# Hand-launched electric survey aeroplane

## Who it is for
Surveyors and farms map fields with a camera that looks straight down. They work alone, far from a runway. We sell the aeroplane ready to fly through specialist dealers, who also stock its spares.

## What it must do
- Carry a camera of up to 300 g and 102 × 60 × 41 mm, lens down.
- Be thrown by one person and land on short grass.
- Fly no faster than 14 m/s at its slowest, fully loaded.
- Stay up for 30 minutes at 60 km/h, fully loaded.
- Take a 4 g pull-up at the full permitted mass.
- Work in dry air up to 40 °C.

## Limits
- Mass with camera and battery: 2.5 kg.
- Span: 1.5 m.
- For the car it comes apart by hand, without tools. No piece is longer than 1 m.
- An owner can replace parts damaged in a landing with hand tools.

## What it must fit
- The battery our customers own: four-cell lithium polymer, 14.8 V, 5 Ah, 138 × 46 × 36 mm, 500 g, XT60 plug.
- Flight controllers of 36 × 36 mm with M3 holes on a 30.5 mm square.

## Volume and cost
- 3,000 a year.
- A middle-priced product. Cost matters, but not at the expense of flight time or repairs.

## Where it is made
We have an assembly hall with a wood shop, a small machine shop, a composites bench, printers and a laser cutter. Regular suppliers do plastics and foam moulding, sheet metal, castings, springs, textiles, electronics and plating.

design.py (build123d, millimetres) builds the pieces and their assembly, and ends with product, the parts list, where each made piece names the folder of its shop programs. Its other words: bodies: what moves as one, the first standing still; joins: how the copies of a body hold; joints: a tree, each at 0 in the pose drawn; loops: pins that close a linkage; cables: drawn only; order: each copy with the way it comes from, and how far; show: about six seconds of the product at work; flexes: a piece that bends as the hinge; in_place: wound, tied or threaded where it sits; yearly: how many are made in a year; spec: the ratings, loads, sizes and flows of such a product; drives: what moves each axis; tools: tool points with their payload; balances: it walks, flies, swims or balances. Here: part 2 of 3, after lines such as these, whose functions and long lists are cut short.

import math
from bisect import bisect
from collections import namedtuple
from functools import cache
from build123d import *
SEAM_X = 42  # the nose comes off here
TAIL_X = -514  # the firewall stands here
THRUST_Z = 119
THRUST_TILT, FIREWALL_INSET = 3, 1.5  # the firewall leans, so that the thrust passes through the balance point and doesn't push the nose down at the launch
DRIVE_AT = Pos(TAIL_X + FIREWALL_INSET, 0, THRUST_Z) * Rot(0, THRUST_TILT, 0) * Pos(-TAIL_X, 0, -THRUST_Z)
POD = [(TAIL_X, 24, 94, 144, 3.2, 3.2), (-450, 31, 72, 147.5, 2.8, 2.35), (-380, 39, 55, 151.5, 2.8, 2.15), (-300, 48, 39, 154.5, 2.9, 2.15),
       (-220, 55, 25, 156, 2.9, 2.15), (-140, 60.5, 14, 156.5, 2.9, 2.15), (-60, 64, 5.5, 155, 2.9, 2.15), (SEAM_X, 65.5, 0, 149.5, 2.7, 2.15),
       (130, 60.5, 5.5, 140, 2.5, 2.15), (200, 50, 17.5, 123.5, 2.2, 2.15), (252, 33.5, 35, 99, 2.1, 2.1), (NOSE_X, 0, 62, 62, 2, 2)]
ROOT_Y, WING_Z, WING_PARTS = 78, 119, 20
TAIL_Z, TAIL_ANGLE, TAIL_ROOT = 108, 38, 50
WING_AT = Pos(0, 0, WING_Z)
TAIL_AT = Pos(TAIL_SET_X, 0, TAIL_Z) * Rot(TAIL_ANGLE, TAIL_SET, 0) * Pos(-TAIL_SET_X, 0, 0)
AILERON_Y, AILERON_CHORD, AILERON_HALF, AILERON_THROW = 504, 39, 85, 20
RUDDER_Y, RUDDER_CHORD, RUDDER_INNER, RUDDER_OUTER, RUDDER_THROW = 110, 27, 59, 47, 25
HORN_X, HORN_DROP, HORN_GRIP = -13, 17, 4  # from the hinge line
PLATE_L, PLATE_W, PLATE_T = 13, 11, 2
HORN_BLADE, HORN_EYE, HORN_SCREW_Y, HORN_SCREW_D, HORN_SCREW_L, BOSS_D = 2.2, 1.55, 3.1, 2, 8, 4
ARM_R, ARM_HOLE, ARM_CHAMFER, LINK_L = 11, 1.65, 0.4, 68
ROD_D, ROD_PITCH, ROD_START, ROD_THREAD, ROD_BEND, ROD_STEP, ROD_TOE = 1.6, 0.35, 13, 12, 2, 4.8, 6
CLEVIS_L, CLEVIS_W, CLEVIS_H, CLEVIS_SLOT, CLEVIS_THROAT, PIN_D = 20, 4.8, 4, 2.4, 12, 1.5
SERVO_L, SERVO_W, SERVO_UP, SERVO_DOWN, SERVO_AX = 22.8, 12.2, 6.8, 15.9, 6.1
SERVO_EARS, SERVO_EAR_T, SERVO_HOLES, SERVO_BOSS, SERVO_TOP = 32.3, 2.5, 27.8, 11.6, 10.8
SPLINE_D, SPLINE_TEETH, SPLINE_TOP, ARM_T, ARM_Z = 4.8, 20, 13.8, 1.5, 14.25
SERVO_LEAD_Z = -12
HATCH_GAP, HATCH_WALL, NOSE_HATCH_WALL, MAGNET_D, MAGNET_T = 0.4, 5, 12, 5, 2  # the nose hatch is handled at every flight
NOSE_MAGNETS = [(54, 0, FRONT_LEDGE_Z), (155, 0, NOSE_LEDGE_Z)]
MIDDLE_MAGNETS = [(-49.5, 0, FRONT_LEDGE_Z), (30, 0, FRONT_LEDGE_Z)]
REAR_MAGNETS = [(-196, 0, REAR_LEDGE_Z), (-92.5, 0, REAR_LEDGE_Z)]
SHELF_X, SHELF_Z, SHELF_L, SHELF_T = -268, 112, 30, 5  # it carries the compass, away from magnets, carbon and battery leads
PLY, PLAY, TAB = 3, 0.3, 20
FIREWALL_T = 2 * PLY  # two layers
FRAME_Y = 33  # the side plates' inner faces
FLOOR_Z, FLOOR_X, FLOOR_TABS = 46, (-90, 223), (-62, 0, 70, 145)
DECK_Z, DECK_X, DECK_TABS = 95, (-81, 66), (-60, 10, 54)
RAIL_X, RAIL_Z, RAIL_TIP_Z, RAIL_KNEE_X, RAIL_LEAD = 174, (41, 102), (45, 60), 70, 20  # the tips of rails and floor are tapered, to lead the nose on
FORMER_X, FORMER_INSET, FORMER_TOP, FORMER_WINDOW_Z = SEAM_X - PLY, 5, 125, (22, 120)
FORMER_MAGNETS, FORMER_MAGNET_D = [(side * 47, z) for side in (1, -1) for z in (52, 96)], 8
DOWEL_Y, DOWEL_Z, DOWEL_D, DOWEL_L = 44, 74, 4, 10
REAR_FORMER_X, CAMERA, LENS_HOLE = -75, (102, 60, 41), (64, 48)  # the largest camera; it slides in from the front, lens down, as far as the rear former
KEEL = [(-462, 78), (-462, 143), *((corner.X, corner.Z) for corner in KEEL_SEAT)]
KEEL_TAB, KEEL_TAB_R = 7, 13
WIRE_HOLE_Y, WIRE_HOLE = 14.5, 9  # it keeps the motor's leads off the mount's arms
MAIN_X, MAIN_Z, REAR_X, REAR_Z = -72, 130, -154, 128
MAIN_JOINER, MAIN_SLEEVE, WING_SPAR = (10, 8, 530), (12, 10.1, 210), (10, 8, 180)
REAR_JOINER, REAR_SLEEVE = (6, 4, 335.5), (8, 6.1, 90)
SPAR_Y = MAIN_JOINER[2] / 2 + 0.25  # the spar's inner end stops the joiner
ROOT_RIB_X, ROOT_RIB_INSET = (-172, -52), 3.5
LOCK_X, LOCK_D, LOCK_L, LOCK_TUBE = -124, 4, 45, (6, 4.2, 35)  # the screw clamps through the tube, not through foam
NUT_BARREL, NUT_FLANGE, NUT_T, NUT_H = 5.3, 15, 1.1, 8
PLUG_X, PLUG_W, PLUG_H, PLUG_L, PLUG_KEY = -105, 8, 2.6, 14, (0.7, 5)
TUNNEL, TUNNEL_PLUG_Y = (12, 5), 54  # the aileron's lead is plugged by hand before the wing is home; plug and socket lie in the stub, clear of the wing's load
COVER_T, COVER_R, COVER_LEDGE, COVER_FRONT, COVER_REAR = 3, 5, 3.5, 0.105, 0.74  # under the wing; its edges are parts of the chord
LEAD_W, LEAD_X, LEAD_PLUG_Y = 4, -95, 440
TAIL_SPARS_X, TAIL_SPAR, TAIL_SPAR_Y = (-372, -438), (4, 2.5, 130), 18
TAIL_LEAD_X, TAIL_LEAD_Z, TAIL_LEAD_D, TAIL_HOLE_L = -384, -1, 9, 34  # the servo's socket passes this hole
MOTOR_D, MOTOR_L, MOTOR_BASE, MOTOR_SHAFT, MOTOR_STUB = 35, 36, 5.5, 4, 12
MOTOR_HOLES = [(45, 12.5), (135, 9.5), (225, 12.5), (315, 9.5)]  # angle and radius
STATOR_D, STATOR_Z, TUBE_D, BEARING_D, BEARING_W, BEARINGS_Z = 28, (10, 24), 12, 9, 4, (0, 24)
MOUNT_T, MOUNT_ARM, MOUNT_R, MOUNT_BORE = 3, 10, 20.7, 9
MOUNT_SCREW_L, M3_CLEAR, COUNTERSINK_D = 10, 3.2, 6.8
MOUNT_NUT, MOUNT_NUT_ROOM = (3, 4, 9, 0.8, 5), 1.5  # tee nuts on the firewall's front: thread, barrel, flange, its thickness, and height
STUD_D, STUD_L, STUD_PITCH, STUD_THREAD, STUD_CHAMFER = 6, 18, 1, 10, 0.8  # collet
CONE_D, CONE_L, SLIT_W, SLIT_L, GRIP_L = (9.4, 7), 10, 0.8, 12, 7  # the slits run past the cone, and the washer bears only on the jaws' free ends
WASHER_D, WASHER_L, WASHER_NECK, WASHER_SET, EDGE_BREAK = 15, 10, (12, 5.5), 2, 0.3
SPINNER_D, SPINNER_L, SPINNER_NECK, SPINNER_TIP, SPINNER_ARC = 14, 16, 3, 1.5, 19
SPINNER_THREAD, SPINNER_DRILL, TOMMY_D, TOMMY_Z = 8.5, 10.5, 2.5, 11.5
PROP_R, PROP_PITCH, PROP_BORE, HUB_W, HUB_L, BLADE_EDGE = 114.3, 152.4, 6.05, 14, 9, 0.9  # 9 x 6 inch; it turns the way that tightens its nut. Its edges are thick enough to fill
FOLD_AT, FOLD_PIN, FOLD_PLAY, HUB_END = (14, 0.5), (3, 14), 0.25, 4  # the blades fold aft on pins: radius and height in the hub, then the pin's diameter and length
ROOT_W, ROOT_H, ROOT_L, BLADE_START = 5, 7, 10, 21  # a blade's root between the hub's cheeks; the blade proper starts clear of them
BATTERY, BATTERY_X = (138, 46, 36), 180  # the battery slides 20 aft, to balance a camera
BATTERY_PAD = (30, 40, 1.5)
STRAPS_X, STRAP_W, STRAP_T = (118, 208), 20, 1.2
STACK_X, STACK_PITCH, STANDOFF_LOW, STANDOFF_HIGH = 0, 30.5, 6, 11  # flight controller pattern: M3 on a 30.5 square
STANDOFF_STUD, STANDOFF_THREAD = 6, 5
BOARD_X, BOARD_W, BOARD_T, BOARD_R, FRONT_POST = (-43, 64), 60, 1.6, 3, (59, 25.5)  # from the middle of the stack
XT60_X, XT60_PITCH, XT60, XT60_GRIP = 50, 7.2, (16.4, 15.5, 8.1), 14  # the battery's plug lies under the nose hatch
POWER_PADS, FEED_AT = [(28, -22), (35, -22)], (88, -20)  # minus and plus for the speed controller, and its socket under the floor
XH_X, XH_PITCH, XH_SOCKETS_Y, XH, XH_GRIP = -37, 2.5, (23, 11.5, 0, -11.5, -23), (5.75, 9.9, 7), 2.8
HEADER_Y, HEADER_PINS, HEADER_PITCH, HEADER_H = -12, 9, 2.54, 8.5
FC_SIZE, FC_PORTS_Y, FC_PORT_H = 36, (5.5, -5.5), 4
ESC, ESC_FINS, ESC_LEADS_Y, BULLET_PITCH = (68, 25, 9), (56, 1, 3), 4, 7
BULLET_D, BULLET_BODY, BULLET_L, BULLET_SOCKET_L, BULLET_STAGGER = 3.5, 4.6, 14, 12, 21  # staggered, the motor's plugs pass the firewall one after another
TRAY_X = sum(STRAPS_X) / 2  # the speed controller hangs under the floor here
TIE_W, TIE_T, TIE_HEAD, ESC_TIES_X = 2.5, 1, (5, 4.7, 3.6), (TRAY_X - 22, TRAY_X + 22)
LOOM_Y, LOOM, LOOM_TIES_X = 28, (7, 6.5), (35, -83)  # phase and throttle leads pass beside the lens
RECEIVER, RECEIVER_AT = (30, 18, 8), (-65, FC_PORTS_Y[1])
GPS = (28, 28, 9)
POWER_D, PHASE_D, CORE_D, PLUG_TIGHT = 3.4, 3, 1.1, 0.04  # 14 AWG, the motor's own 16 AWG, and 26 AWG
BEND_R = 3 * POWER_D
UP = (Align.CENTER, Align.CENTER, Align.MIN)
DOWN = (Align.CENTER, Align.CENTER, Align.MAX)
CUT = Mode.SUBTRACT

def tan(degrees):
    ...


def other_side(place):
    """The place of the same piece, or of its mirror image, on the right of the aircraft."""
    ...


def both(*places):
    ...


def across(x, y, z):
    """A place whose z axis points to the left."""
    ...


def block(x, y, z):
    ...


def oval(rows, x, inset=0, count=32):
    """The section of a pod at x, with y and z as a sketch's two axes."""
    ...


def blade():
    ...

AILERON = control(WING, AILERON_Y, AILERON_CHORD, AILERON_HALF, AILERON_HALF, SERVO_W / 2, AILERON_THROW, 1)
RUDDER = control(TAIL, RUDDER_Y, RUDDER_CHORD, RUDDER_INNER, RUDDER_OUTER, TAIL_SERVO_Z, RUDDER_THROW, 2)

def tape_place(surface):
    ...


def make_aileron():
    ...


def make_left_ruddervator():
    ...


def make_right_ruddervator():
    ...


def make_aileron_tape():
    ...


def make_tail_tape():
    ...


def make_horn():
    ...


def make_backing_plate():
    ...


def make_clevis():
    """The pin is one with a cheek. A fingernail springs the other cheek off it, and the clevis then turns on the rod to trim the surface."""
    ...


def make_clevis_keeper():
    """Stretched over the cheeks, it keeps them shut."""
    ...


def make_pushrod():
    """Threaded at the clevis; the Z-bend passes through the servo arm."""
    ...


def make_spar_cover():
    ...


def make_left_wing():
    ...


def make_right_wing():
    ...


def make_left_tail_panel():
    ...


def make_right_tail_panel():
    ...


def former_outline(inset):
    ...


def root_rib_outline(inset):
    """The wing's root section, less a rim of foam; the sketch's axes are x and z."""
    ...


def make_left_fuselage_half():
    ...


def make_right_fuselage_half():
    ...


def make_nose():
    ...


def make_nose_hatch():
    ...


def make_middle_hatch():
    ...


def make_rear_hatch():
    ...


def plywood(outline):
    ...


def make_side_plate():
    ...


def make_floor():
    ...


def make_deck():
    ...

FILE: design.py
def make_rear_former():
    """The camera's stop, between floor and deck; the strap passes round its edges."""
    height = DECK_Z - FLOOR_Z - PLY
    with BuildSketch() as former:
        with Locations((0, DECK_Z - height / 2)):
            Rectangle(CAMERA[1], height)
            Rectangle(TAB, height + 2 * PLY)
            RectangleRounded(CAMERA[1] - 16, height - 16, 5, mode=CUT)
    return plywood(former.sketch)


def make_seam_former():
    """One ends the fuselage and one begins the nose, which slides over the battery rails; the window clears all leads."""
    with BuildSketch() as former:
        add(former_outline(FORMER_INSET))
        with Locations((0, sum(FORMER_WINDOW_Z) / 2)):
            RectangleRounded(2 * FRAME_Y, FORMER_WINDOW_Z[1] - FORMER_WINDOW_Z[0], 8, mode=CUT)
        with Locations((0, sum(RAIL_Z) / 2)):
            Rectangle(2 * (FRAME_Y + PLY + PLAY), RAIL_Z[1] - RAIL_Z[0] + 2 * PLAY, mode=CUT)
        with Locations(*FORMER_MAGNETS):
            Circle((FORMER_MAGNET_D + PLAY) / 2, mode=CUT)
        with Locations((DOWEL_Y, DOWEL_Z), (-DOWEL_Y, DOWEL_Z)):
            Circle((DOWEL_D + PLAY) / 2, mode=CUT)
        with Locations((0, DOWEL_Z)), GridLocations(2 * DOWEL_Y + 18, 0, 2, 1):
            SlotOverall(28, 7, rotation=90, mode=CUT)
    return plywood(former.sketch)


def make_root_rib():
    with BuildSketch() as rib:
        add(root_rib_outline(ROOT_RIB_INSET))
        for x, z, d in ((MAIN_X, MAIN_Z, MAIN_JOINER[0]), (REAR_X, REAR_Z, REAR_JOINER[0]), (LOCK_X, MAIN_Z, NUT_BARREL)):
            with Locations((x, z)):
                Circle((d + PLAY) / 2, mode=CUT)
        with Locations((PLUG_X, MAIN_Z)):
            Rectangle(*TUNNEL, mode=CUT)
    return plywood(rib.sketch)


def make_keel():
    with BuildSketch() as keel:
        Polygon(*KEEL, align=None)
        fillet(keel.vertices().group_by(Axis.X)[-1], 4)
        with Locations(Pos(TAIL_X + FIREWALL_INSET, THRUST_Z) * Rot(0, 0, -THRUST_TILT)), GridLocations(0, 2 * KEEL_TAB_R, 1, 2):
            Rectangle(2 * FIREWALL_T, KEEL_TAB)
        with Locations((-486, 114)):
            SlotOverall(36, 30, rotation=-8, mode=CUT)
    return plywood(keel.sketch)


def make_firewall():
    with BuildSketch() as wall:
        add(Pos(0, -THRUST_Z) * oval(POD, TAIL_X))
        with GridLocations(0, 2 * KEEL_TAB_R, 1, 2):
            Rectangle(PLY + PLAY, KEEL_TAB + PLAY, mode=CUT)
        with GridLocations(2 * WIRE_HOLE_Y, 0, 2, 1):
            Circle(WIRE_HOLE / 2, mode=CUT)  # for the motor's leads and its cooling air
        with PolarLocations(MOUNT_R, 4, 45):
            Circle((MOUNT_NUT[1] + PLAY) / 2, mode=CUT)
        Circle(MOUNT_BORE / 2, mode=CUT)
    return plywood(wall.sketch)


# ---------------------------------------------------------------- propeller drive; z points aft


def mount_blank():
    with BuildPart() as mount:
        with BuildSketch() as cross:
            for angle in (45, 135):
                SlotOverall(2 * MOUNT_R + 8, MOUNT_ARM, rotation=angle)
            fillet(cross.vertices().filter_by(lambda v: math.hypot(v.X, v.Y) < MOUNT_ARM), 3)
            Circle(MOUNT_BORE / 2, mode=CUT)
        extrude(amount=MOUNT_T)
    return mount.part


def motor_holes():
    return [Rot(0, 0, angle) * Pos(radius, 0) for angle, radius in MOTOR_HOLES]


def make_motor_mount():
    with BuildPart() as mount:
        add(mount_blank())
        with Locations(*(place * Rot(180, 0, 0) for place in motor_holes())):
            CounterSinkHole(M3_CLEAR / 2, COUNTERSINK_D / 2, counter_sink_angle=90)
        with PolarLocations(MOUNT_R, 4, 45):
            Hole(M3_CLEAR / 2)
    return mount.part


def cone_radius(z):
    return (CONE_D[0] + (CONE_D[1] - CONE_D[0]) * z / CONE_L) / 2


def turned(profile):
    """A solid of revolution about z from points of radius and height."""
    with BuildPart() as piece:
        with BuildSketch(Plane.XZ):
            Polygon(*profile, align=None)
        revolve(axis=Axis.Z)
    return piece.part


def drilled(diameter, depth, mouth):
    """A blind hole from z = 0 upward, with the drill's point and a chamfer to the radius mouth."""
    r = diameter / 2
    return turned([(0, 0), (mouth, 0), (r, mouth - r), (r, depth), (0, depth + r / tan(59))])


def make_collet():
    """The nut draws its slit cone into the drive washer, which closes it on the motor's shaft."""
    stud, end = STUD_D / 2, CONE_L + STUD_L
    with BuildPart() as collet:
        add(turned([(0, 0), (cone_radius(0), 0), (cone_radius(CONE_L), CONE_L), (stud, CONE_L), (stud, end - STUD_CHAMFER), (stud - STUD_CHAMFER, end), (0, end)]))
        add(drilled(MOTOR_SHAFT, MOTOR_STUB, MOTOR_SHAFT / 2 + EDGE_BREAK), mode=CUT)
        with PolarLocations(0, 2, angular_range=180):
            Box(2 * CONE_D[0], SLIT_W, SLIT_L, align=UP, mode=CUT)
    return collet.part


def make_drive_washer():
    rim, neck, neck_end = WASHER_D / 2, WASHER_NECK[0] / 2, WASHER_NECK[1]
    return turned([(cone_radius(WASHER_SET), 0), (neck - EDGE_BREAK, 0), (neck, EDGE_BREAK), (neck, neck_end), (rim, neck_end + rim - neck), (rim, WASHER_L - EDGE_BREAK), (rim - EDGE_BREAK, WASHER_L),
                   (cone_radius(GRIP_L), WASHER_L), (cone_radius(GRIP_L), GRIP_L - WASHER_SET)])


def make_spinner_nut():
    rim = SPINNER_D / 2
    with BuildPart() as nut:
        with BuildSketch(Plane.XZ):
            with BuildLine():
                Polyline((SPINNER_TIP, SPINNER_L), (0, SPINNER_L), (0, 0), (rim, 0), (rim, SPINNER_NECK))
                RadiusArc((rim, SPINNER_NECK), (SPINNER_TIP, SPINNER_L), -SPINNER_ARC)
            make_face()
        revolve(axis=Axis.Z)
        Cylinder(STUD_D / 2, SPINNER_THREAD, align=UP, mode=CUT)
        add(drilled(STUD_D - STUD_PITCH, SPINNER_DRILL, STUD_D / 2), mode=CUT)
        with Locations(across(0, 0, TOMMY_Z)):
            Cylinder(TOMMY_D / 2, SPINNER_D, mode=CUT)  # for a tommy bar
    return nut.part


def fold_pin(d):
    """The room of a blade's pin, across the hub."""
    return Solid.make_cylinder(d / 2, HUB_W + 2, Plane((-HUB_W / 2 - 1, *FOLD_AT), z_dir=(1, 0, 0)))


def make_propeller_hub():
    """Each blade folds aft between two cheeks. The web in front of its root lets it lean forward a little under thrust, and no further."""
    y, z = FOLD_AT
    slot = block((-ROOT_W / 2 - 0.05, ROOT_W / 2 + 0.05), (y - ROOT_H / 2 - 0.2, y + 10), (z - ROOT_H / 2 - FOLD_PLAY, HUB_L))
    hole = fold_pin(FOLD_PIN[0])
    with BuildPart() as hub:
        with BuildSketch():
            RectangleRounded(HUB_W, 2 * (y + HUB_END), 2)
        extrude(amount=HUB_L / 2, both=True, taper=1)
        Hole(PROP_BORE / 2)
        add([slot, slot.rotate(Axis.Z, 180), hole, hole.rotate(Axis.Z, 180)], mode=CUT)
    return hub.part


def make_propeller_blade():
    y, z = FOLD_AT
    with BuildPart() as folding:
        add(blade())
        add(block((-20, 20), (BLADE_START, PROP_R + 1), (-20, 20)), mode=Mode.INTERSECT)
        with BuildSketch(Plane.YZ), Locations((y + ROOT_L / 2, z)):
            SlotCenterToCenter(ROOT_L, ROOT_H)
        extrude(amount=ROOT_W / 2, both=True)
        add(fold_pin(FOLD_PIN[0] + 0.05), mode=CUT)
    return folding.part


# ---------------------------------------------------------------- power board


def board_posts():
    """Four under the flight controller, and two beside the battery socket."""
    return [*((x * STACK_PITCH / 2, y * STACK_PITCH / 2) for x in (1, -1) for y in (1, -1)), *((FRONT_POST[0], y * FRONT_POST[1]) for y in (1, -1))]


def board_holes():
    """Place and diameter of the holes for the standoffs, the speed controller's leads and the battery socket's pins."""
    return [*((post, M3_CLEAR) for post in board_posts()), *((pad, 3) for pad in POWER_PADS), *(((XT60_X, y * XT60_PITCH / 2), 2.7) for y in (1, -1))]


def make_power_board():
    with BuildPart() as board:
        with BuildSketch():
            with Locations((sum(BOARD_X) / 2, 0)):
                RectangleRounded(BOARD_X[1] - BOARD_X[0], BOARD_W, BOARD_R)
            for place, d in board_holes():
                with Locations(place):
                    Circle(d / 2, mode=CUT)
        extrude(amount=BOARD_T)
    return board.part


# ---------------------------------------------------------------- bought parts


def make_servo_case():
    middle = SERVO_AX - SERVO_L / 2
    with BuildPart() as case:
        with BuildSketch(Plane.XY.offset(-SERVO_DOWN)), Locations((middle, 0)):
            RectangleRounded(SERVO_L, SERVO_W, 0.6)
        extrude(amount=SERVO_DOWN + SERVO_UP)
        with BuildSketch(), Locations((middle, 0)):
            RectangleRounded(SERVO_EARS, SERVO_W, 1)
            with GridLocations(SERVO_HOLES, 0, 2, 1):
                Circle(1, mode=CUT)
        extrude(amount=SERVO_EAR_T)
        with BuildSketch(Plane.XY.offset(SERVO_UP)):
            Circle(SERVO_BOSS / 2)
            with Locations((-6.6, 0)):
                Circle(2.8)
        extrude(amount=SERVO_TOP - SERVO_UP)
        with Locations((0, 0, SERVO_TOP)):
            Hole(SPLINE_D / 2 + 0.05, 4)
    return case.part


def make_servo_output():
    with BuildPart() as output:
        with Locations((0, 0, SPLINE_TOP)):
            Cylinder(SPLINE_D / 2, SPLINE_TOP - SERVO_TOP + 4, align=DOWN)
            with PolarLocations(SPLINE_D / 2, SPLINE_TEETH):
                Box(0.5, 0.3, 2.5, align=DOWN, mode=CUT)
    return output.part


def make_servo_arm():
    """The arm with its screw; its outer hole is drilled to fit the pushrod, and countersunk so that the bends pass."""
    top = ARM_Z + ARM_T / 2
    with BuildPart() as arm:
        with BuildSketch(Plane.XY.offset(top)):
            Polygon((0, -3), (ARM_R, -2.2), (ARM_R, 2.2), (0, 3), align=None)
            with Locations((ARM_R, 0)):
                Circle(2.2)
                Circle(ARM_HOLE / 2, mode=CUT)
            with Locations((7.5, 0)):
                Circle(0.5, mode=CUT)
        extrude(amount=-ARM_T)
        chamfer(arm.edges().filter_by(GeomType.CIRCLE).filter_by(lambda e: math.isclose(e.radius, ARM_HOLE / 2)), ARM_CHAMFER)
        with Locations((0, 0, top)):
            Cylinder(3.6, top - SERVO_TOP - 0.5, align=DOWN)
            Cylinder(1.8, 1, align=UP)
        with Locations((0, 0, SPLINE_TOP)):
            Cylinder(SPLINE_D / 2, 4, align=DOWN, mode=CUT)
    return arm.part


def make_motor_base():
    with BuildPart() as base:
        with BuildSketch():
            Circle(MOTOR_D / 2)
            with PolarLocations(12.5, 3, -90, 270):
                SlotOverall(10.5, 4.5, rotation=90, mode=CUT)  # windows for air
            with Locations((-MOTOR_D / 2, 0)):
                SlotOverall(21, 7.5, mode=CUT)  # the leads leave here
            with Locations(*motor_holes()):
                Circle(1.5, mode=CUT)
        extrude(amount=MOTOR_BASE)
        Cylinder(TUBE_D / 2, BEARINGS_Z[1] + BEARING_W, align=UP)
        Hole(BEARING_D / 2 - 1)
        with Locations(*((0, 0, z) for z in BEARINGS_Z)):
            Cylinder(BEARING_D / 2, BEARING_W, align=UP, mode=CUT)
    return base.part


def make_motor_stator():
    low, high = STATOR_Z
    with BuildPart() as stator:
        with Locations((0, 0, (low + high) / 2)):
            Cylinder(STATOR_D / 2, high - low)
            Cylinder(STATOR_D / 2 - 1.2, high - low + 6)  # the coils' ends
            with PolarLocations(STATOR_D / 2 - 2, 12, 15):
                Box(7, 1.2, MOTOR_L, mode=CUT)
            Hole(TUBE_D / 2)
    return stator.part


def make_motor_bearing():
    with BuildPart() as bearing:
        with BuildSketch():
            Circle(BEARING_D / 2)
            Circle(MOTOR_SHAFT / 2 + 0.02, mode=CUT)
        extrude(amount=BEARING_W)
    return bearing.part


def make_motor_bell():
    """Bell, magnets, shaft and circlip."""
    rim, shaft, tube_end = MOTOR_D / 2, MOTOR_SHAFT / 2, BEARINGS_Z[1] + BEARING_W
    with BuildPart() as bell:
        add(turned([(0, -1.5), (shaft, -1.5), (shaft, -0.7), (3.2, -0.7), (3.2, -0.1), (shaft, -0.1), (shaft, tube_end + 0.1), (2.8, tube_end + 0.1), (5, tube_end + 3.5), (rim - 4, tube_end + 3.5),
                    (rim - 1, tube_end + 1), (rim - 1, MOTOR_BASE + 0.5), (rim, MOTOR_BASE + 0.5), (rim, tube_end + 2), (rim - 4, MOTOR_L - 2), (5.5, MOTOR_L - 2), (5.5, MOTOR_L),
                    (shaft, MOTOR_L), (shaft, MOTOR_L + MOTOR_STUB), (0, MOTOR_L + MOTOR_STUB)]))
        with Locations((0, 0, MOTOR_L)), PolarLocations(10.5, 6):
            Cylinder(3, 5.5, align=DOWN, mode=CUT)
        with Locations((0, 0, STATOR_Z[0])), PolarLocations(STATOR_D / 2 + 1.55, 14):
            Box(2.1, 5, STATOR_Z[1] - STATOR_Z[0], align=UP)
    return bell.part


def tube(size):
    outside, bore, length = size
    with BuildPart() as carbon:
        with BuildSketch():
            Circle(outside / 2)
            Circle(bore / 2, mode=CUT)
        extrude(amount=length)
        chamfer(carbon.edges().filter_by(GeomType.CIRCLE), 0.3)
    return carbon.part


def make_main_joiner():
    return tube(MAIN_JOINER)


def make_rear_joiner():
    return tube(REAR_JOINER)


def make_main_sleeve():
    return tube(MAIN_SLEEVE)


def make_rear_sleeve():
    return tube(REAR_SLEEVE)


def make_wing_spar():
    return tube(WING_SPAR)


def make_tail_spar():
    return tube(TAIL_SPAR)


def make_lock_tube():
    outside, bore, length = LOCK_TUBE
    return turned([(bore / 2, 0), (outside / 2, 0), (outside / 2, length), (bore / 2, length)])


def pin(d, length, edge):
    with BuildPart() as piece:
        Cylinder(d / 2, length, align=UP)
        chamfer(piece.edges().filter_by(GeomType.CIRCLE), edge)
    return piece.part


def make_hatch_magnet():
    return pin(MAGNET_D, MAGNET_T, 0.2)


def make_nose_magnet():
    return pin(FORMER_MAGNET_D, PLY, 0.2)


def make_nose_dowel():
    return pin(DOWEL_D, DOWEL_L, 0.4)


def make_blade_pin():
    return pin(*FOLD_PIN, 0.4)


def pan_screw(d, length, head, height, point):
    with BuildPart() as screw:
        add(turned([(0, -length), (point[0] / 2, -length), (d / 2, point[1] - length), (d / 2, 0), (head / 2, 0), (head / 2, 0.55 * height), (head / 3, height), (0, height)]))
        with Locations((0, 0, height)), PolarLocations(0, 2, angular_range=180):
            Box(head / 2, head / 8, height / 2, align=DOWN, mode=CUT)
    return screw.part


def make_horn_screw():
    return pan_screw(HORN_SCREW_D, HORN_SCREW_L, 3.8, 1.66, (0.4, 1.6))


def make_mount_screw():
    with BuildPart() as screw:
        add(turned([(0, -MOUNT_SCREW_L), (1.2, -MOUNT_SCREW_L), (1.5, 0.3 - MOUNT_SCREW_L), (1.5, 0), (2.75, 0), (2.75, 3), (0, 3)]))
        with BuildSketch(Plane.XY.offset(3)):
            RegularPolygon(1.25, 6, major_radius=False)
        extrude(amount=-1.3, mode=CUT)
    return screw.part


def make_stack_screw():
    return pan_screw(3, 6, 5.6, 2.4, (2.3, 0.36))


def make_motor_screw():
    with BuildPart() as screw:
        add(turned([(0, -8), (1.2, -8), (1.5, -7.7), (1.5, -1.86), (3.36, 0), (0, 0)]))
        with BuildSketch():
            RegularPolygon(1, 6, major_radius=False)
        extrude(amount=-1.3, mode=CUT)
    return screw.part


def hexagon(height, flats=5.5):
    with BuildPart() as body:
        with BuildSketch():
            RegularPolygon(flats / 2, 6, major_radius=False)
        extrude(amount=height)
    return body.part


def make_stack_nut():
    with BuildPart() as nut:
        add(hexagon(2.4))
        Hole(1.5)
    return nut.part


def make_lock_nut():
    with BuildPart() as nut:
        add(hexagon(1.3, 3.2))
        Hole(ROD_D / 2)
    return nut.part


def standoff(height):
    with BuildPart() as post:
        add(hexagon(height))
        Cylinder(1.5, STANDOFF_STUD, align=DOWN)
        with Locations((0, 0, height)):
            Hole(1.5, STANDOFF_THREAD)
    return post.part


def make_low_standoff():
    return standoff(STANDOFF_LOW)


def make_high_standoff():
    return standoff(STANDOFF_HIGH)


def make_thumb_screw():
    with BuildPart() as screw:
        add(turned([(0, -LOCK_L), (1.5, -LOCK_L), (LOCK_D / 2, 0.5 - LOCK_L), (LOCK_D / 2, 0), (4, 0), (4, 6), (8, 6), (8, 9.5), (0, 9.5)]))
        with Locations((0, 0, 6)), PolarLocations(8, 24):
            Box(0.8, 0.8, 4, rotation=(0, 0, 45), align=UP, mode=CUT)
    return screw.part


def tee_nut(d, barrel, flange, thick, height):
    end = thick - height
    return turned([(d / 2, end), (barrel / 2, end), (barrel / 2, 0), (flange / 2, 0), (flange / 2, thick), (d / 2, thick)])


def make_blind_nut():
    return tee_nut(LOCK_D, NUT_BARREL, NUT_FLANGE, NUT_T, NUT_H)


def make_mount_nut():
    return tee_nut(*MOUNT_NUT)


def plug_key():
    width, length = PLUG_KEY
    return block((PLUG_W / 2 - width, PLUG_W / 2), (-PLUG_H / 2, PLUG_H / 2), (-length, 0))


def make_wing_plug():
    """Three pins at 2.54 and a key; its face lies on z = 0."""
    with BuildPart() as plug:
        Box(PLUG_W, PLUG_H, PLUG_L, align=UP)
        add(plug_key())
        with GridLocations(HEADER_PITCH, 0, 3, 1):
            Cylinder(0.4, 6, align=DOWN)
    return plug.part


def make_wing_socket():
    with BuildPart() as socket:
        Box(PLUG_W, PLUG_H, PLUG_L, align=DOWN)
        add(plug_key(), mode=CUT)
        with GridLocations(HEADER_PITCH, 0, 3, 1):
            CounterSinkHole(0.4, 0.7, 7, 90)
    return socket.part


def xt60_nose(tight=0):
    """The keyed part that the plug pushes into the socket: as on every XT60, the two corners on the minus side are cut off."""
    with BuildPart() as nose:
        with BuildSketch(Plane.YZ.offset(XT60[0])) as key:
            with Locations((0, XT60[2] / 2)):
                Rectangle(XT60[1] - 2 + tight, XT60[2] - 2 + tight)
            chamfer(key.vertices().group_by(Axis.X)[-1], 2)
        extrude(amount=-7.5)
    return nose.part


def make_battery_socket():
    with BuildPart() as socket:
        Box(*XT60, align=(Align.MIN, Align.CENTER, Align.MIN))
        add(xt60_nose(), mode=CUT)
    return socket.part


def make_battery_plug():
    with BuildPart() as plug:
        with Locations((XT60[0], 0)):
            Box(XT60_GRIP, *XT60[1:], align=(Align.MIN, Align.CENTER, Align.MIN))
        add(xt60_nose(PLUG_TIGHT))
    return plug.part


def make_feed_plug():
    return make_battery_plug()


def make_feed_socket():
    return make_battery_socket()


def xh_nose(tight=0):
    with BuildPart() as nose:
        with Locations((0, 0, 2)):
            Box(XH[0] - 1.7 + tight, XH[1] - 1.7 + tight, XH[2] - 2, align=UP)
            with Locations((-XH[0] / 2 + 0.5, 0)), GridLocations(0, 2 * XH_PITCH, 1, 2):
                Box(1, 1, XH[2] - 2, align=UP)  # keys
    return nose.part


def make_servo_socket():
    with BuildPart() as socket:
        Box(*XH, align=UP)
        add(xh_nose(), mode=CUT)
    return socket.part


def make_servo_plug():
    with BuildPart() as plug:
        add(xh_nose(PLUG_TIGHT))
        with Locations((0, 0, XH[2])):
            Box(*XH[:2], XH_GRIP, align=UP)
    return plug.part


def make_stack_socket():
    with BuildPart() as socket:
        Box(HEADER_PINS * HEADER_PITCH, HEADER_PITCH, HEADER_H, align=UP)
        with Locations((0, 0, HEADER_H)), GridLocations(HEADER_PITCH, 0, HEADER_PINS, 1):
            Hole(0.4, 7)
    return socket.part


def make_flight_controller():
    with BuildPart() as board:
        with BuildSketch():
            RectangleRounded(FC_SIZE, FC_SIZE, 3)
            with GridLocations(STACK_PITCH, STACK_PITCH, 2, 2):
                Circle(M3_CLEAR / 2, mode=CUT)
        extrude(amount=BOARD_T)
        ports = [*((2 - FC_SIZE / 2, y) for y in FC_PORTS_Y), (FC_SIZE / 2 - 2, 0)]  # satellite module, receiver and the camera's trigger
        for x, y, size in ((0, 0, (10, 10, 1.4)), (9.5, 4, (4, 4, 1)), (9.5, -4, (2.5, 2.5, 1)), (0, 13, (9, 3.2, 6)), *((*port, (4, 8, FC_PORT_H)) for port in ports)):  # processor, sensors, and a USB socket that faces the hatch
            with Locations((x, y, BOARD_T)):
                Box(*size, align=UP)
        with Locations((0, HEADER_Y, 0)):
            Box(HEADER_PINS * HEADER_PITCH, HEADER_PITCH, STANDOFF_HIGH - HEADER_H, align=DOWN)
            with GridLocations(HEADER_PITCH, 0, HEADER_PINS, 1):
                Cylinder(0.4, STANDOFF_HIGH - HEADER_H + 6, align=DOWN)
    return board.part


def rounded_box(size, radius):
    with BuildPart() as box:
        Box(*size, align=UP)
        fillet(box.edges(), radius)
    return box.part


def make_receiver():
    return rounded_box(RECEIVER, 1)


def make_satellite_module():
    with BuildPart() as module:
        Box(*GPS[:2], GPS[2] - 4, align=UP)
        with BuildSketch(Plane.XY.offset(GPS[2] - 4)):
            RectangleRounded(25, 25, 2)
        extrude(amount=4)  # ceramic aerial
    return module.part


def make_speed_controller():
    with BuildPart() as controller:
        Box(*ESC)
        fillet(controller.edges().filter_by(Axis.X), 2)
        with Locations((0, 0, -ESC[2] / 2)), GridLocations(0, 4, 1, 6):
            Box(*ESC_FINS, align=DOWN)
        with Locations(Plane.YZ.offset(-ESC[0] / 2)), GridLocations(BULLET_PITCH, 0, 3, 1):
            Hole(BULLET_D / 2, BULLET_L / 2)
    return controller.part


def make_bullet_plug():
    r, body, half = BULLET_D / 2, BULLET_BODY / 2, BULLET_L / 2
    return turned([(0, -half), (1.4, -half), (r, 0.5 - half), (r, 0), (body, 0), (body, half), (0, half)])


def make_bullet_socket():
    with BuildPart() as socket:
        Cylinder(BULLET_BODY / 2, BULLET_SOCKET_L, align=DOWN)
        Hole(BULLET_D / 2, BULLET_L / 2)
    return socket.part


def band(width, low, high, thick, breadth, radius):
    """A strap or tie round a rectangle that lies across the aircraft."""
    with BuildPart() as loop:
        with BuildSketch(Plane.YZ), Locations((0, (low + high) / 2)):
            RectangleRounded(width + 2 * thick, high - low + 2 * thick, radius + thick)
            RectangleRounded(width, high - low, radius, mode=CUT)
        extrude(amount=breadth / 2, both=True)
    return loop.part


def cable_tie(width, depth):
    """Through the floor, whose underside lies on z = 0, and round what hangs there."""
    with BuildPart() as tie:
        add(band(width, -depth, PLY, TIE_T, TIE_W, 0.8))
        with Locations((0, 0, -depth)):
            Box(*TIE_HEAD, align=DOWN)
    return tie.part


def make_controller_tie():
    return cable_tie(ESC[1], ESC[2] + ESC_FINS[2])


def make_lead_tie():
    return cable_tie(*LOOM)


def make_battery():
    return rounded_box(BATTERY, 2)


def make_battery_pad():
    """Hook side and loop side, closed: it keeps the battery from sliding."""
    with BuildPart() as pad:
        Box(*BATTERY_PAD, align=UP)
    return pad.part


def make_battery_strap():
    """Round the battery and under the floor, whose underside lies on z = 0."""
    return band(BATTERY[1], 0, PLY + BATTERY_PAD[2] + BATTERY[2], STRAP_T, STRAP_W, 2)


def make_camera_strap():
    """Round the rear former, whose back lies on z = 0, and round the camera."""
    return band(CAMERA[1], 0, PLY + CAMERA[0], STRAP_T, STRAP_W, 0.1)


# ---------------------------------------------------------------- places

AIRCRAFT = Rot(0, 0, -90)  # it stands with its nose toward -y
SURFACES = ("left aileron", "right aileron", "left ruddervator", "right ruddervator")
FLAPS = ("Aileron-1", "Aileron-2", "Left ruddervator-1", "Right ruddervator-1")
PANELS = ("Left wing-1", "Right wing-1", "Left tail panel-1", "Right tail panel-1")
TAPES = ("Aileron tape-1", "Aileron tape-2", "Tail tape-1", "Tail tape-2")
HALVES = ("Left fuselage half-1", "Right fuselage half-1")
HATCHES = ("Nose hatch-1", "Middle hatch-1", "Rear hatch-1")
THROWS = (AILERON_THROW, AILERON_THROW, RUDDER_THROW, RUDDER_THROW)


def on_surfaces(place):
    """The four copies of a place that is given in the panel of a control surface."""
    return both(WING_AT * place(AILERON), TAIL_AT * place(RUDDER))


def upright(y):
    """A plywood piece that stands along the aircraft, from y to the left."""
    return Plane.XZ.offset(-y - PLY).location


def aft(x):
    """A place on the thrust line whose z axis points aft."""
    return DRIVE_AT * Plane((x, 0, THRUST_Z), (0, -1, 0), (-1, 0, 0)).location


def forward(x, y=0, z=0):
    return Pos(x, y, z) * Plane.YZ.location


HINGES = on_surfaces(lambda s: s.hinge)
SERVOS = on_surfaces(lambda s: s.servo)
ARMS = on_surfaces(lambda s: s.servo * Rot(0, 0, 90))
LINKS = on_surfaces(lambda s: s.link)
RODS = on_surfaces(lambda s: s.link * across(0, 0, 0))
TAPE_PLACES = on_surfaces(lambda s: s.hinge * tape_place(s))
PANEL_PLACES = both(WING_AT, TAIL_AT)
HORN_SCREWS = [hinge * Pos(HORN_X, side * HORN_SCREW_Y, -HORN_GRIP - PLATE_T) * Rot(180, 0, 0) for hinge in HINGES for side in (1, -1)]
RIBS_Y = (ROOT_Y - 2 * PLY, PLY - ROOT_Y, ROOT_Y - PLY, -ROOT_Y)  # in the stubs, then on the wings
LEDGE_MAGNETS = NOSE_MAGNETS + MIDDLE_MAGNETS + REAR_MAGNETS
MOUNT_X = TAIL_X - FIREWALL_T
MOTOR_X = MOUNT_X - MOUNT_T
COLLET_X = MOTOR_X - MOTOR_L - 1
HUB_X = COLLET_X - WASHER_SET - WASHER_L - HUB_L / 2
PROPELLER = aft(HUB_X) * Rot(0, 0, 90)
BLADES = [PROPELLER, PROPELLER * Rot(0, 0, 180)]
BLADE_PINS = [place * Pos(-HUB_W / 2, *FOLD_AT) * Rot(0, 90, 0) for place in BLADES]
DECK_TOP = DECK_Z + PLY
BOARD_Z = DECK_TOP + STANDOFF_LOW
BOARD_TOP = BOARD_Z + BOARD_T
FC_Z = BOARD_TOP + STANDOFF_HIGH
POSTS = [Pos(STACK_X + x, y) for x, y in board_posts()]
STACK_SCREWS = [*(post * Pos(0, 0, FC_Z + BOARD_T) for post in POSTS[:4]), *(post * Pos(0, 0, BOARD_TOP) for post in POSTS[4:])]
XT60_AT = Pos(STACK_X + XT60_X, 0, BOARD_TOP)
FEED = Pos(*FEED_AT, FLOOR_Z) * Rot(0, 180, 0)
XH_PLACES = [Pos(STACK_X + XH_X, y, BOARD_TOP) for y in XH_SOCKETS_Y]
BATTERY_Z = FLOOR_Z + PLY + BATTERY_PAD[2]
ESC_Z, ESC_FRONT = FLOOR_Z - ESC[2] / 2, TRAY_X + ESC[0] / 2
BULLETS = [Plane((ESC_FRONT - ESC[0], k * BULLET_PITCH, ESC_Z), z_dir=(-1, 0, 0)).location for k in (-1, 0, 1)]
TRIANGLE = [Vector(0, 1, 0).rotate(Axis.X, 150 + 120 * k) for k in range(3)]  # three leads in a bundle, one of them below
MOTOR_LOOM = DRIVE_AT * Pos(TAIL_X + 20, WIRE_HOLE_Y, THRUST_Z - 3) * Rot(0, 15, 0)
MOTOR_BULLETS = [MOTOR_LOOM * Pos(corner * 2.4) * Pos(k * BULLET_STAGGER, 0, 0) * Rot(0, -90, 0) for k, corner in enumerate(TRIANGLE)]
ROOT_PLUG = across(PLUG_X, TUNNEL_PLUG_Y, MAIN_Z - (TUNNEL[1] - PLUG_H) / 2) * Rot(0, 0, 180)
LEAD_PLUG = across(LEAD_X - 0.5, LEAD_PLUG_Y, MAIN_Z - PLUG_W / 2) * Rot(180, 0, 90)  # on edge in the lead's channel, where the cover leaves it open
TAIL_PLUG = TAIL_AT * across(TAIL_LEAD_X, TAIL_ROOT - PLUG_L / 2, TAIL_LEAD_Z) * Rot(0, 0, -90)  # half in the stub; a dab of glue keeps it in the panel's open channel, along which it draws out
WING_PLUGS = [p for place in (ROOT_PLUG, LEAD_PLUG, TAIL_PLUG) for p in (place, other_side(place) * Rot(0, 0, 180))]  # each key lies at the signal's core


def at(place, x=0, y=0, z=0):
    """A point of a place, in the aircraft's coordinates."""
    return tuple((place * Pos(x, y, z)).position)


def along(place, x=0, y=0, z=0):
    return tuple(Vector(at(place, x, y, z)) - place.position)


def spot(place, x=0, y=0, z=0):
    """A point of a place, as the aircraft stands."""
    return [round(v, 3) for v in at(AIRCRAFT * place, x, y, z)]


def way(place, x=0, y=0, z=0):
    return [round(v, 5) for v in along(AIRCRAFT * place, x, y, z)]


def copies(name, *numbers):
    return [f"{name}-{n}" for n in numbers]


def run(name, count, first=1):
    return copies(name, *range(first, first + count))


if __name__ == "__main__":
    left_half, right_half, nose = make_left_fuselage_half(), make_right_fuselage_half(), make_nose()
    nose_hatch, middle_hatch, rear_hatch = make_nose_hatch(), make_middle_hatch(), make_rear_hatch()

    left_wing, right_wing, spar_cover, aileron = make_left_wing(), make_right_wing(), make_spar_cover(), make_aileron()
    left_tail, right_tail, left_ruddervator, right_ruddervator = make_left_tail_panel(), make_right_tail_panel(), make_left_ruddervator(), make_right_ruddervator()
    aileron_tape, tail_tape = make_aileron_tape(), make_tail_tape()
    horn, backing_plate, clevis, clevis_keeper, pushrod = make_horn(), make_backing_plate(), make_clevis(), make_clevis_keeper(), make_pushrod()
    side_plate, floor, deck, rear_former, seam_former = make_side_plate(), make_floor(), make_deck(), make_rear_former(), make_seam_former()
    root_rib, keel, firewall, motor_mount = make_root_rib(), make_keel(), make_firewall(), make_motor_mount()
    collet, drive_washer, spinner_nut, power_board = make_collet(), make_drive_washer(), make_spinner_nut(), make_power_board()
    propeller_hub, propeller_blade, blade_pin = make_propeller_hub(), make_propeller_blade(), make_blade_pin()
    servo_case, servo_output, servo_arm = make_servo_case(), make_servo_output(), make_servo_arm()
    motor_base, motor_stator, motor_bearing, motor_bell = make_motor_base(), make_motor_stator(), make_motor_bearing(), make_motor_bell()
    main_joiner, rear_joiner, main_sleeve, rear_sleeve, wing_spar, tail_spar = make_main_joiner(), make_rear_joiner(), make_main_sleeve(), make_rear_sleeve(), make_wing_spar(), make_tail_spar()
    hatch_magnet, nose_magnet, nose_dowel, mount_nut = make_hatch_magnet(), make_nose_magnet(), make_nose_dowel(), make_mount_nut()
    horn_screw, mount_screw, motor_screw, thumb_screw, blind_nut = make_horn_screw(), make_mount_screw(), make_motor_screw(), make_thumb_screw(), make_blind_nut()
    low_standoff, high_standoff, stack_nut, stack_screw = make_low_standoff(), make_high_standoff(), make_stack_nut(), make_stack_screw()
    wing_plug, wing_socket, battery_plug, battery_socket = make_wing_plug(), make_wing_socket(), make_battery_plug(), make_battery_socket()
    servo_plug, servo_socket, stack_socket, bullet_plug = make_servo_plug(), make_servo_socket(), make_stack_socket(), make_bullet_plug()
    flight_controller, receiver, satellite_module, speed_controller = make_flight_controller(), make_receiver(), make_satellite_module(), make_speed_controller()
    battery, battery_pad, battery_strap, lock_nut, lock_tube = make_battery(), make_battery_pad(), make_battery_strap(), make_lock_nut(), make_lock_tube()
    feed_plug, feed_socket, bullet_socket = make_feed_plug(), make_feed_socket(), make_bullet_socket()
    controller_tie, lead_tie, camera_strap = make_controller_tie(), make_lead_tie(), make_camera_strap()

    assembly = Compound(children=[
        AIRCRAFT * left_half,  # Left fuselage half-1
        AIRCRAFT * right_half,  # Right fuselage half-1
        AIRCRAFT * nose,  # Nose-1
        AIRCRAFT * nose_hatch,  # Nose hatch-1
        AIRCRAFT * middle_hatch,  # Middle hatch-1
        AIRCRAFT * rear_hatch,  # Rear hatch-1
        AIRCRAFT * PANEL_PLACES[0] * left_wing,  # Left wing-1
        AIRCRAFT * PANEL_PLACES[1] * right_wing,  # Right wing-1
        AIRCRAFT * PANEL_PLACES[2] * left_tail,  # Left tail panel-1
        AIRCRAFT * PANEL_PLACES[3] * right_tail,  # Right tail panel-1
        AIRCRAFT * WING_AT * spar_cover,  # Spar cover-1
        AIRCRAFT * WING_AT * Pos(0, 0, COVER_T) * Rot(180, 0, 0) * spar_cover,  # Spar cover-2
        *[AIRCRAFT * place * aileron for place in HINGES[:2]],  # Aileron
        AIRCRAFT * HINGES[2] * left_ruddervator,  # Left ruddervator-1
        AIRCRAFT * HINGES[3] * right_ruddervator,  # Right ruddervator-1
        *[AIRCRAFT * place * aileron_tape for place in TAPE_PLACES[:2]],  # Aileron tape
        *[AIRCRAFT * place * tail_tape for place in TAPE_PLACES[2:]],  # Tail tape
        *[AIRCRAFT * place * horn for place in HINGES],  # Horn
        *[AIRCRAFT * place * Pos(HORN_X, 0) * backing_plate for place in HINGES],  # Backing plate
        *[AIRCRAFT * place * horn_screw for place in HORN_SCREWS],  # Horn screw
        *[AIRCRAFT * place * clevis for place in LINKS],  # Clevis
        *[AIRCRAFT * place * clevis_keeper for place in LINKS],  # Clevis keeper
        *[AIRCRAFT * place * forward(CLEVIS_L) * lock_nut for place in LINKS],  # Lock nut
        *[AIRCRAFT * place * pushrod for place in RODS],  # Pushrod
        *[AIRCRAFT * place * servo_case for place in SERVOS],  # Servo case
        *[AIRCRAFT * place * servo_output for place in SERVOS],  # Servo output
        *[AIRCRAFT * place * servo_arm for place in ARMS],  # Servo arm
        *[AIRCRAFT * upright(y) * side_plate for y in (FRAME_Y, -FRAME_Y - PLY)],  # Side plate
        AIRCRAFT * Pos(0, 0, FLOOR_Z) * floor,  # Floor-1
        AIRCRAFT * Pos(0, 0, DECK_Z) * deck,  # Deck-1
        AIRCRAFT * forward(REAR_FORMER_X) * rear_former,  # Rear former-1
        *[AIRCRAFT * forward(x) * seam_former for x in (FORMER_X, SEAM_X)],  # Seam former
        *[AIRCRAFT * upright(y) * root_rib for y in RIBS_Y],  # Root rib
        AIRCRAFT * upright(-PLY / 2) * keel,  # Keel-1
        *[AIRCRAFT * aft(x) * firewall for x in (TAIL_X, TAIL_X - PLY)],  # Firewall
        AIRCRAFT * across(MAIN_X, -MAIN_JOINER[2] / 2, MAIN_Z) * main_joiner,  # Main joiner-1
        AIRCRAFT * across(REAR_X, -REAR_JOINER[2] / 2, REAR_Z) * rear_joiner,  # Rear joiner-1
        *[AIRCRAFT * place * main_sleeve for place in both(across(MAIN_X, ROOT_Y, MAIN_Z))],  # Main sleeve
        *[AIRCRAFT * place * rear_sleeve for place in both(across(REAR_X, ROOT_Y, REAR_Z))],  # Rear sleeve
        *[AIRCRAFT * place * wing_spar for place in both(across(MAIN_X, SPAR_Y, MAIN_Z))],  # Wing spar
        *[AIRCRAFT * place * tail_spar for place in both(*(TAIL_AT * across(x, TAIL_SPAR_Y, 0) for x in TAIL_SPARS_X))],  # Tail spar
        *[AIRCRAFT * place * thumb_screw for place in both(across(LOCK_X, FRAME_Y, MAIN_Z) * Rot(180, 0, 0))],  # Thumb screw
        *[AIRCRAFT * place * lock_tube for place in both(across(LOCK_X, FRAME_Y + PLY, MAIN_Z))],  # Lock tube
        *[AIRCRAFT * place * blind_nut for place in both(across(LOCK_X, ROOT_Y, MAIN_Z))],  # Blind nut
        *[AIRCRAFT * place * wing_plug for place in WING_PLUGS],  # Wing plug
        *[AIRCRAFT * place * wing_socket for place in WING_PLUGS],  # Wing socket
        *[AIRCRAFT * Pos(x, y, z - sunk) * hatch_magnet for sunk in (MAGNET_T, 0) for x, y, z in LEDGE_MAGNETS],  # Hatch magnet
        *[AIRCRAFT * forward(x, y, z) * nose_magnet for x in (FORMER_X, SEAM_X) for y, z in FORMER_MAGNETS],  # Nose magnet
        *[AIRCRAFT * forward(FORMER_X, y, DOWEL_Z) * nose_dowel for y in (DOWEL_Y, -DOWEL_Y)],  # Nose dowel
        AIRCRAFT * aft(MOUNT_X) * motor_mount,  # Motor mount-1
        *[AIRCRAFT * aft(MOTOR_X) * place * mount_screw for place in PolarLocations(MOUNT_R, 4, 45)],  # Mount screw
        *[AIRCRAFT * aft(TAIL_X) * place * Rot(180, 0, 0) * mount_nut for place in PolarLocations(MOUNT_R, 4, 45)],  # Mount nut
        *[AIRCRAFT * aft(MOUNT_X) * place * Rot(180, 0, 0) * motor_screw for place in motor_holes()],  # Motor screw
        AIRCRAFT * aft(MOTOR_X) * motor_base,  # Motor base-1
        AIRCRAFT * aft(MOTOR_X) * motor_stator,  # Motor stator-1
        *[AIRCRAFT * aft(MOTOR_X - z) * motor_bearing for z in BEARINGS_Z],  # Motor bearing
        AIRCRAFT * aft(MOTOR_X) * motor_bell,  # Motor bell-1
        AIRCRAFT * aft(COLLET_X) * collet,  # Collet-1
        AIRCRAFT * aft(COLLET_X - WASHER_SET) * drive_washer,  # Drive washer-1
        AIRCRAFT * PROPELLER * propeller_hub,  # Propeller hub-1
        *[AIRCRAFT * place * propeller_blade for place in BLADES],  # Propeller blade
        *[AIRCRAFT * place * blade_pin for place in BLADE_PINS],  # Blade pin
        AIRCRAFT * aft(HUB_X - HUB_L / 2) * spinner_nut,  # Spinner nut-1
        AIRCRAFT * Pos(STACK_X, 0, BOARD_Z) * power_board,  # Power board-1
        *[AIRCRAFT * place * Pos(0, 0, DECK_TOP) * low_standoff for place in POSTS],  # Low standoff
        *[AIRCRAFT * place * Pos(0, 0, DECK_Z) * Rot(180, 0, 0) * stack_nut for place in POSTS],  # Stack nut
        *[AIRCRAFT * place * Pos(0, 0, BOARD_TOP) * high_standoff for place in POSTS[:4]],  # High standoff
        *[AIRCRAFT * place * stack_screw for place in STACK_SCREWS],  # Stack screw
        AIRCRAFT * Pos(STACK_X, 0, FC_Z) * flight_controller,  # Flight controller-1
        AIRCRAFT * Pos(STACK_X, HEADER_Y, BOARD_TOP) * stack_socket,  # Stack socket-1
        AIRCRAFT * XT60_AT * battery_socket,  # Battery socket-1
        AIRCRAFT * XT60_AT * battery_plug,  # Battery plug-1
        AIRCRAFT * FEED * feed_socket,  # Feed socket-1
        AIRCRAFT * FEED * feed_plug,  # Feed plug-1
        *[AIRCRAFT * place * servo_socket for place in XH_PLACES],  # Servo socket
        *[AIRCRAFT * place * servo_plug for place in XH_PLACES],  # Servo plug
        AIRCRAFT * Pos(*RECEIVER_AT, DECK_TOP) * receiver,  # Receiver-1
        AIRCRAFT * Pos(SHELF_X, 0, SHELF_Z) * satellite_module,  # Satellite module-1
        AIRCRAFT * Pos(TRAY_X, 0, ESC_Z) * speed_controller,  # Speed controller-1
        *[AIRCRAFT * Pos(x, 0, FLOOR_Z) * controller_tie for x in ESC_TIES_X],  # Controller tie
        *[AIRCRAFT * Pos(x, LOOM_Y, FLOOR_Z) * lead_tie for x in LOOM_TIES_X],  # Lead tie
        *[AIRCRAFT * place * bullet_plug for place in BULLETS + MOTOR_BULLETS],  # Bullet plug
        *[AIRCRAFT * place * bullet_socket for place in MOTOR_BULLETS],  # Bullet socket
        *[AIRCRAFT * Pos(x, 0, FLOOR_Z + PLY) * battery_pad for x in STRAPS_X],  # Battery pad
        AIRCRAFT * Pos(BATTERY_X, 0, BATTERY_Z) * battery,  # Battery-1
        *[AIRCRAFT * Pos(x, 0, FLOOR_Z) * battery_strap for x in STRAPS_X],  # Battery strap
        AIRCRAFT * Pos(REAR_FORMER_X, 0, FLOOR_Z + PLY + CAMERA[2] / 2) * Rot(0, 90, 0) * camera_strap,  # Camera strap-1
    ])


# ---------------------------------------------------------------- product

SERVO = "hobby servo micro 13 g, metal gears, 5 V, 0.18 N m"
MOTOR = "outrunner motor 3536, 900 rpm/V, 4S 14.8 V 40 A"
BACKWARD, FORWARD, LEFT, RIGHT, ABOVE, BELOW = (-1, 0, 0), (1, 0, 0), (0, 1, 0), (0, -1, 0), (0, 0, 1), (0, 0, -1)
SHAFT_AFT, SHAFT_FORE = along(DRIVE_AT, x=-1), along(DRIVE_AT, x=1)


def made(name, material, finish, **more):
    return {name: {"folder": name.lower().replace(" ", "_"), "material": material, "finish": finish, **more}}


def foam(name):
    return made(name, "foam", "white plastic")  # EPO beads at 150 g a litre


def bought(name, what, finish, grams, **more):
    return {name: {"bought": what, "finish": finish, "grams": grams, **more}}


def carbon(name, size):
    outside, bore, length = size
    return bought(name, f"roll-wrapped carbon fibre tube {outside} x {bore} x {length}", "black plastic", round(1.55e-3 * math.pi / 4 * (outside**2 - bore**2) * length, 1), material="carbon fibre")


def thread(male, d, pitch, start, end):
    return {"male": male, "d": d, "pitch": pitch, "from": list(start), "to": list(end)}


def standoff_threads(height):
    return [thread(True, 3, 0.5, (0, 0, 0), (0, 0, -STANDOFF_STUD)), thread(False, 3, 0.5, (0, 0, height), (0, 0, height - STANDOFF_THREAD))]


def put(names, direction=None, travel=0):
    return {"put": [names] if isinstance(names, str) else list(names), **({"from": way(Pos(), *direction), "travel": travel} if direction else {})}


def group(name, *steps):
    return {"group": name, "steps": list(steps)}


def control_steps(k):
    """A control surface with its horn is taped to its panel; the servo goes in with its rod, and the clevis is sprung on to the horn."""
    n, hinge, name, rear = k + 1, HINGES[k], SURFACES[k], along(LINKS[k], x=-1)
    over, under = along(hinge, z=1), along(hinge, z=-1)
    return [group(name, put(FLAPS[k]), put(TAPES[k], along(hinge, x=1), 10), put(f"Backing plate-{n}", over, 10), put(f"Horn-{n}", under, 10), put(run("Horn screw", 2, 2 * k + 1), under, 25)),
            put(f"@{name}", along(hinge, x=-1), 50),
            group(f"{name} servo", put([f"Servo case-{n}", f"Servo output-{n}", f"Servo arm-{n}"]), {"put": [f"Pushrod-{n}"], "in_place": "threaded"},
                  put(f"Lock nut-{n}", rear, 12), put(f"Clevis-{n}", rear, 12), put(f"Clevis keeper-{n}", rear, 15)),
            put(f"@{name} servo", along(PANEL_PLACES[k], z=-1), 30)]


def wing_steps(k):
    n, side, out = k + 1, ("left", "right")[k], (LEFT, RIGHT)[k]
    return [group(f"{side} wing", put(PANELS[k]), *control_steps(k),
                  group(f"{side} spar", put(f"Main sleeve-{n}"), put(f"Wing spar-{n}", out, 50)), put(f"@{side} spar", BELOW, 25), put(f"Rear sleeve-{n}", BELOW, 25),
                  group(f"{side} lead", put(f"Wing plug-{n + 2}"), put(f"Wing socket-{n + 2}", out, 10)), put(f"@{side} lead", BELOW, 15), put(f"Spar cover-{n}", BELOW, 10),
                  group(f"{side} root", put(f"Root rib-{n + 2}"), put(f"Blind nut-{n}", out, 15)), put(f"@{side} root", (RIGHT, LEFT)[k], 20)),
            group(f"{side} root lead", put(f"Wing socket-{n}"), put(f"Wing plug-{n}", out, 10)), put(f"@{side} root lead", out, 45),
            put(f"@{side} wing", out, 200),
            {"put": [f"Thumb screw-{n}"], "path": [way(Pos(), y=-out[1] * (LOCK_L + 1)), way(Pos(), z=50)]}]


def tail_steps(k):
    place, side = PANEL_PLACES[k + 2], ("left", "right")[k]
    out, under = along(place, y=(1, -1)[k]), along(place, z=-1)
    return [group(f"{side} tail", put(PANELS[k + 2]), put(copies("Tail spar", k + 1, k + 3), under, 15), *control_steps(k + 2),
                  put(f"Wing plug-{k + 5}", under, 15), put(f"Wing socket-{k + 5}", along(place, y=(-1, 1)[k]), 10)),
            put(f"@{side} tail", out, 50)]


def hatch_steps(k):
    return [group(f"hatch {k + 1}", put(HATCHES[k]), put(run("Hatch magnet", 2, 7 + 2 * k), BELOW, 10)), put(f"@hatch {k + 1}", ABOVE, 40)]


def cable(d, finish, *stations):
    """A cable in the airframe, through points with their directions."""
    return {"d": d, "finish": finish, "through": [["airframe", spot(Pos(point)), way(Pos(), *direction)] for point, direction in stations]}


def ribbon(side, *stations, colours=("brown", "red", "orange")):
    """The cores of a flat lead, given on the left by point, direction and the way in which they lie side by side. On the right its path is mirrored, but not its pinout."""
    flip = lambda v: (v.X, side * v.Y, v.Z)
    return [cable(CORE_D, f"{colour} plastic", *((flip(Vector(p) + Vector(row) * side * (k - (len(colours) - 1) / 2) * (CORE_D + 0.1)), flip(Vector(d))) for p, d, row in stations))
            for k, colour in enumerate(colours)]


def to_socket(y, step=1):
    """The end of a lead, which comes over the deck and down into its plug: ground on pin 1 at the right, signal on pin 3; its cores lie step pins apart."""
    x, top = STACK_X + XH_X, BOARD_TOP + XH[2] + XH_GRIP
    return [((x - 7, y, top + 7), FORWARD, LEFT), ((x, y, top), BELOW, (0, step * XH_PITCH / (CORE_D + 0.1), 0))]


def from_servo(panel, surface, lead_x):
    """The start of a servo's lead, and its turn into the channel."""
    place, reach = panel * surface.servo, lead_x - surface.servo.position.X
    ahead, up = along(place, x=1), along(panel, z=1)
    turn = (surface.servo * Pos(reach, 0, SERVO_LEAD_Z - 5.2)).position
    return [(at(place, SERVO_AX, 0, SERVO_LEAD_Z), ahead, up), (at(place, reach - 5.2, 0, SERVO_LEAD_Z), ahead, up), (at(panel, lead_x, turn.Y, turn.Z), along(panel, y=-1), up)]


def half_turn(start, end, heading):
    """Stations of a half circle from start, where the lead runs along heading, to end."""
    start, end, heading = Vector(start), Vector(end), Vector(heading)
    middle, chord = (start + end) / 2, end - start
    return [(start, tuple(heading)), (middle + heading * chord.length / 2, tuple(chord.normalized())), (end, tuple(-heading))]


def wing_leads(side):
    """The last one hangs in a loop behind the deck, so that its socket can be drawn out of the stub."""
    y, z, turn = XH_SOCKETS_Y[0], ROOT_PLUG.position.Z, 7
    loop = half_turn((PLUG_X, y, DECK_Z - turn), (PLUG_X + 2 * turn, y, DECK_Z - turn), BELOW)
    return [*ribbon(side, *from_servo(WING_AT, AILERON, LEAD_X), (at(LEAD_PLUG, z=-PLUG_L), RIGHT, ABOVE)),
            *ribbon(side, (at(LEAD_PLUG, z=PLUG_L), RIGHT, ABOVE), ((PLUG_X, ROOT_Y + 28, MAIN_Z - 3), RIGHT, ABOVE), ((PLUG_X, ROOT_Y, z), RIGHT, BACKWARD), (at(ROOT_PLUG, z=PLUG_L), RIGHT, BACKWARD)),
            *ribbon(side, (at(ROOT_PLUG, z=-PLUG_L), RIGHT, BACKWARD), ((PLUG_X, y + turn, z), RIGHT, BACKWARD), ((PLUG_X, y, z - turn), BELOW, BACKWARD), *((*station, LEFT) for station in loop),
                    ((PLUG_X + 4 * turn, y, BOARD_TOP + turn), (2, 0, 1), LEFT), *to_socket(y))]


def tail_leads(side):
    """The servo's own lead as far as the root, and an extension that runs under the shelf to the board."""
    y, inward, up = XH_SOCKETS_Y[1], along(TAIL_AT, y=-1), along(TAIL_AT, z=1)
    return [*ribbon(side, *from_servo(TAIL_AT, RUDDER, TAIL_LEAD_X), (at(TAIL_PLUG, z=PLUG_L), inward, up)),
            *ribbon(side, (at(TAIL_PLUG, z=-PLUG_L), inward, up), (at(TAIL_AT, TAIL_LEAD_X, TAIL_SPAR_Y, TAIL_LEAD_Z), inward, up), ((TAIL_LEAD_X + 12, y - 4, SHELF_Z - 2), FORWARD, up),
                    ((SHELF_X, y, SHELF_Z - 2 * SHELF_T), FORWARD, ABOVE), ((PLUG_X, y, SHELF_Z), FORWARD, LEFT), *to_socket(y))]


def throttle_lead():
    """Back beside the speed controller, through both ties, and up behind the deck to the middle socket."""
    y, z, rise_x, turn = LOOM_Y + LOOM[0] / 2 - 0.8, FLOOR_Z - LOOM[1] + 1.5, FLOOR_X[0] - 6, 7
    back = half_turn((ESC_FRONT, ESC[1] / 2 - 4, ESC_Z), (ESC_FRONT, ESC[1] / 2 + 4, ESC_Z), FORWARD)
    return ribbon(1, *((*station, ABOVE) for station in back), ((ESC_FRONT - ESC[0], ESC[1] / 2 + 4, ESC_Z), BACKWARD, ABOVE), *(((x, y, z), BACKWARD, ABOVE) for x in LOOM_TIES_X),
                  ((rise_x, FRAME_Y + 1.5, FLOOR_Z + PLY), (-1, 0, 3), FORWARD), ((rise_x, 0, DECK_TOP), (1, 0, 4), LEFT), ((DECK_X[0], 0, BOARD_TOP + turn), (3, 0, 1), LEFT),
                  *to_socket(XH_SOCKETS_Y[2], 2), colours=("brown", "orange"))


def feed_lead(k, finish):
    """From the board over the right side plate, down its outside, and under the floor to the feed plug."""
    pad, pin = Vector(STACK_X + POWER_PADS[k][0], POWER_PADS[k][1], BOARD_TOP), Vector(at(FEED, XT60[0] + XT60_GRIP, (0.5 - k) * XT60_PITCH, XT60[2] / 2))
    x, y, z = pad.X - 9, FEED_AT[1] - XT60_PITCH / 2 - 2 * BEND_R, RAIL_Z[0] - POWER_D
    return cable(POWER_D, finish, *half_turn(pad, (x, y, BOARD_TOP), ABOVE), ((x, y, z + BEND_R), BELOW), ((x, y + BEND_R, z), LEFT), ((x + pin.Y - y - BEND_R, pin.Y, z), FORWARD), (pin, FORWARD))
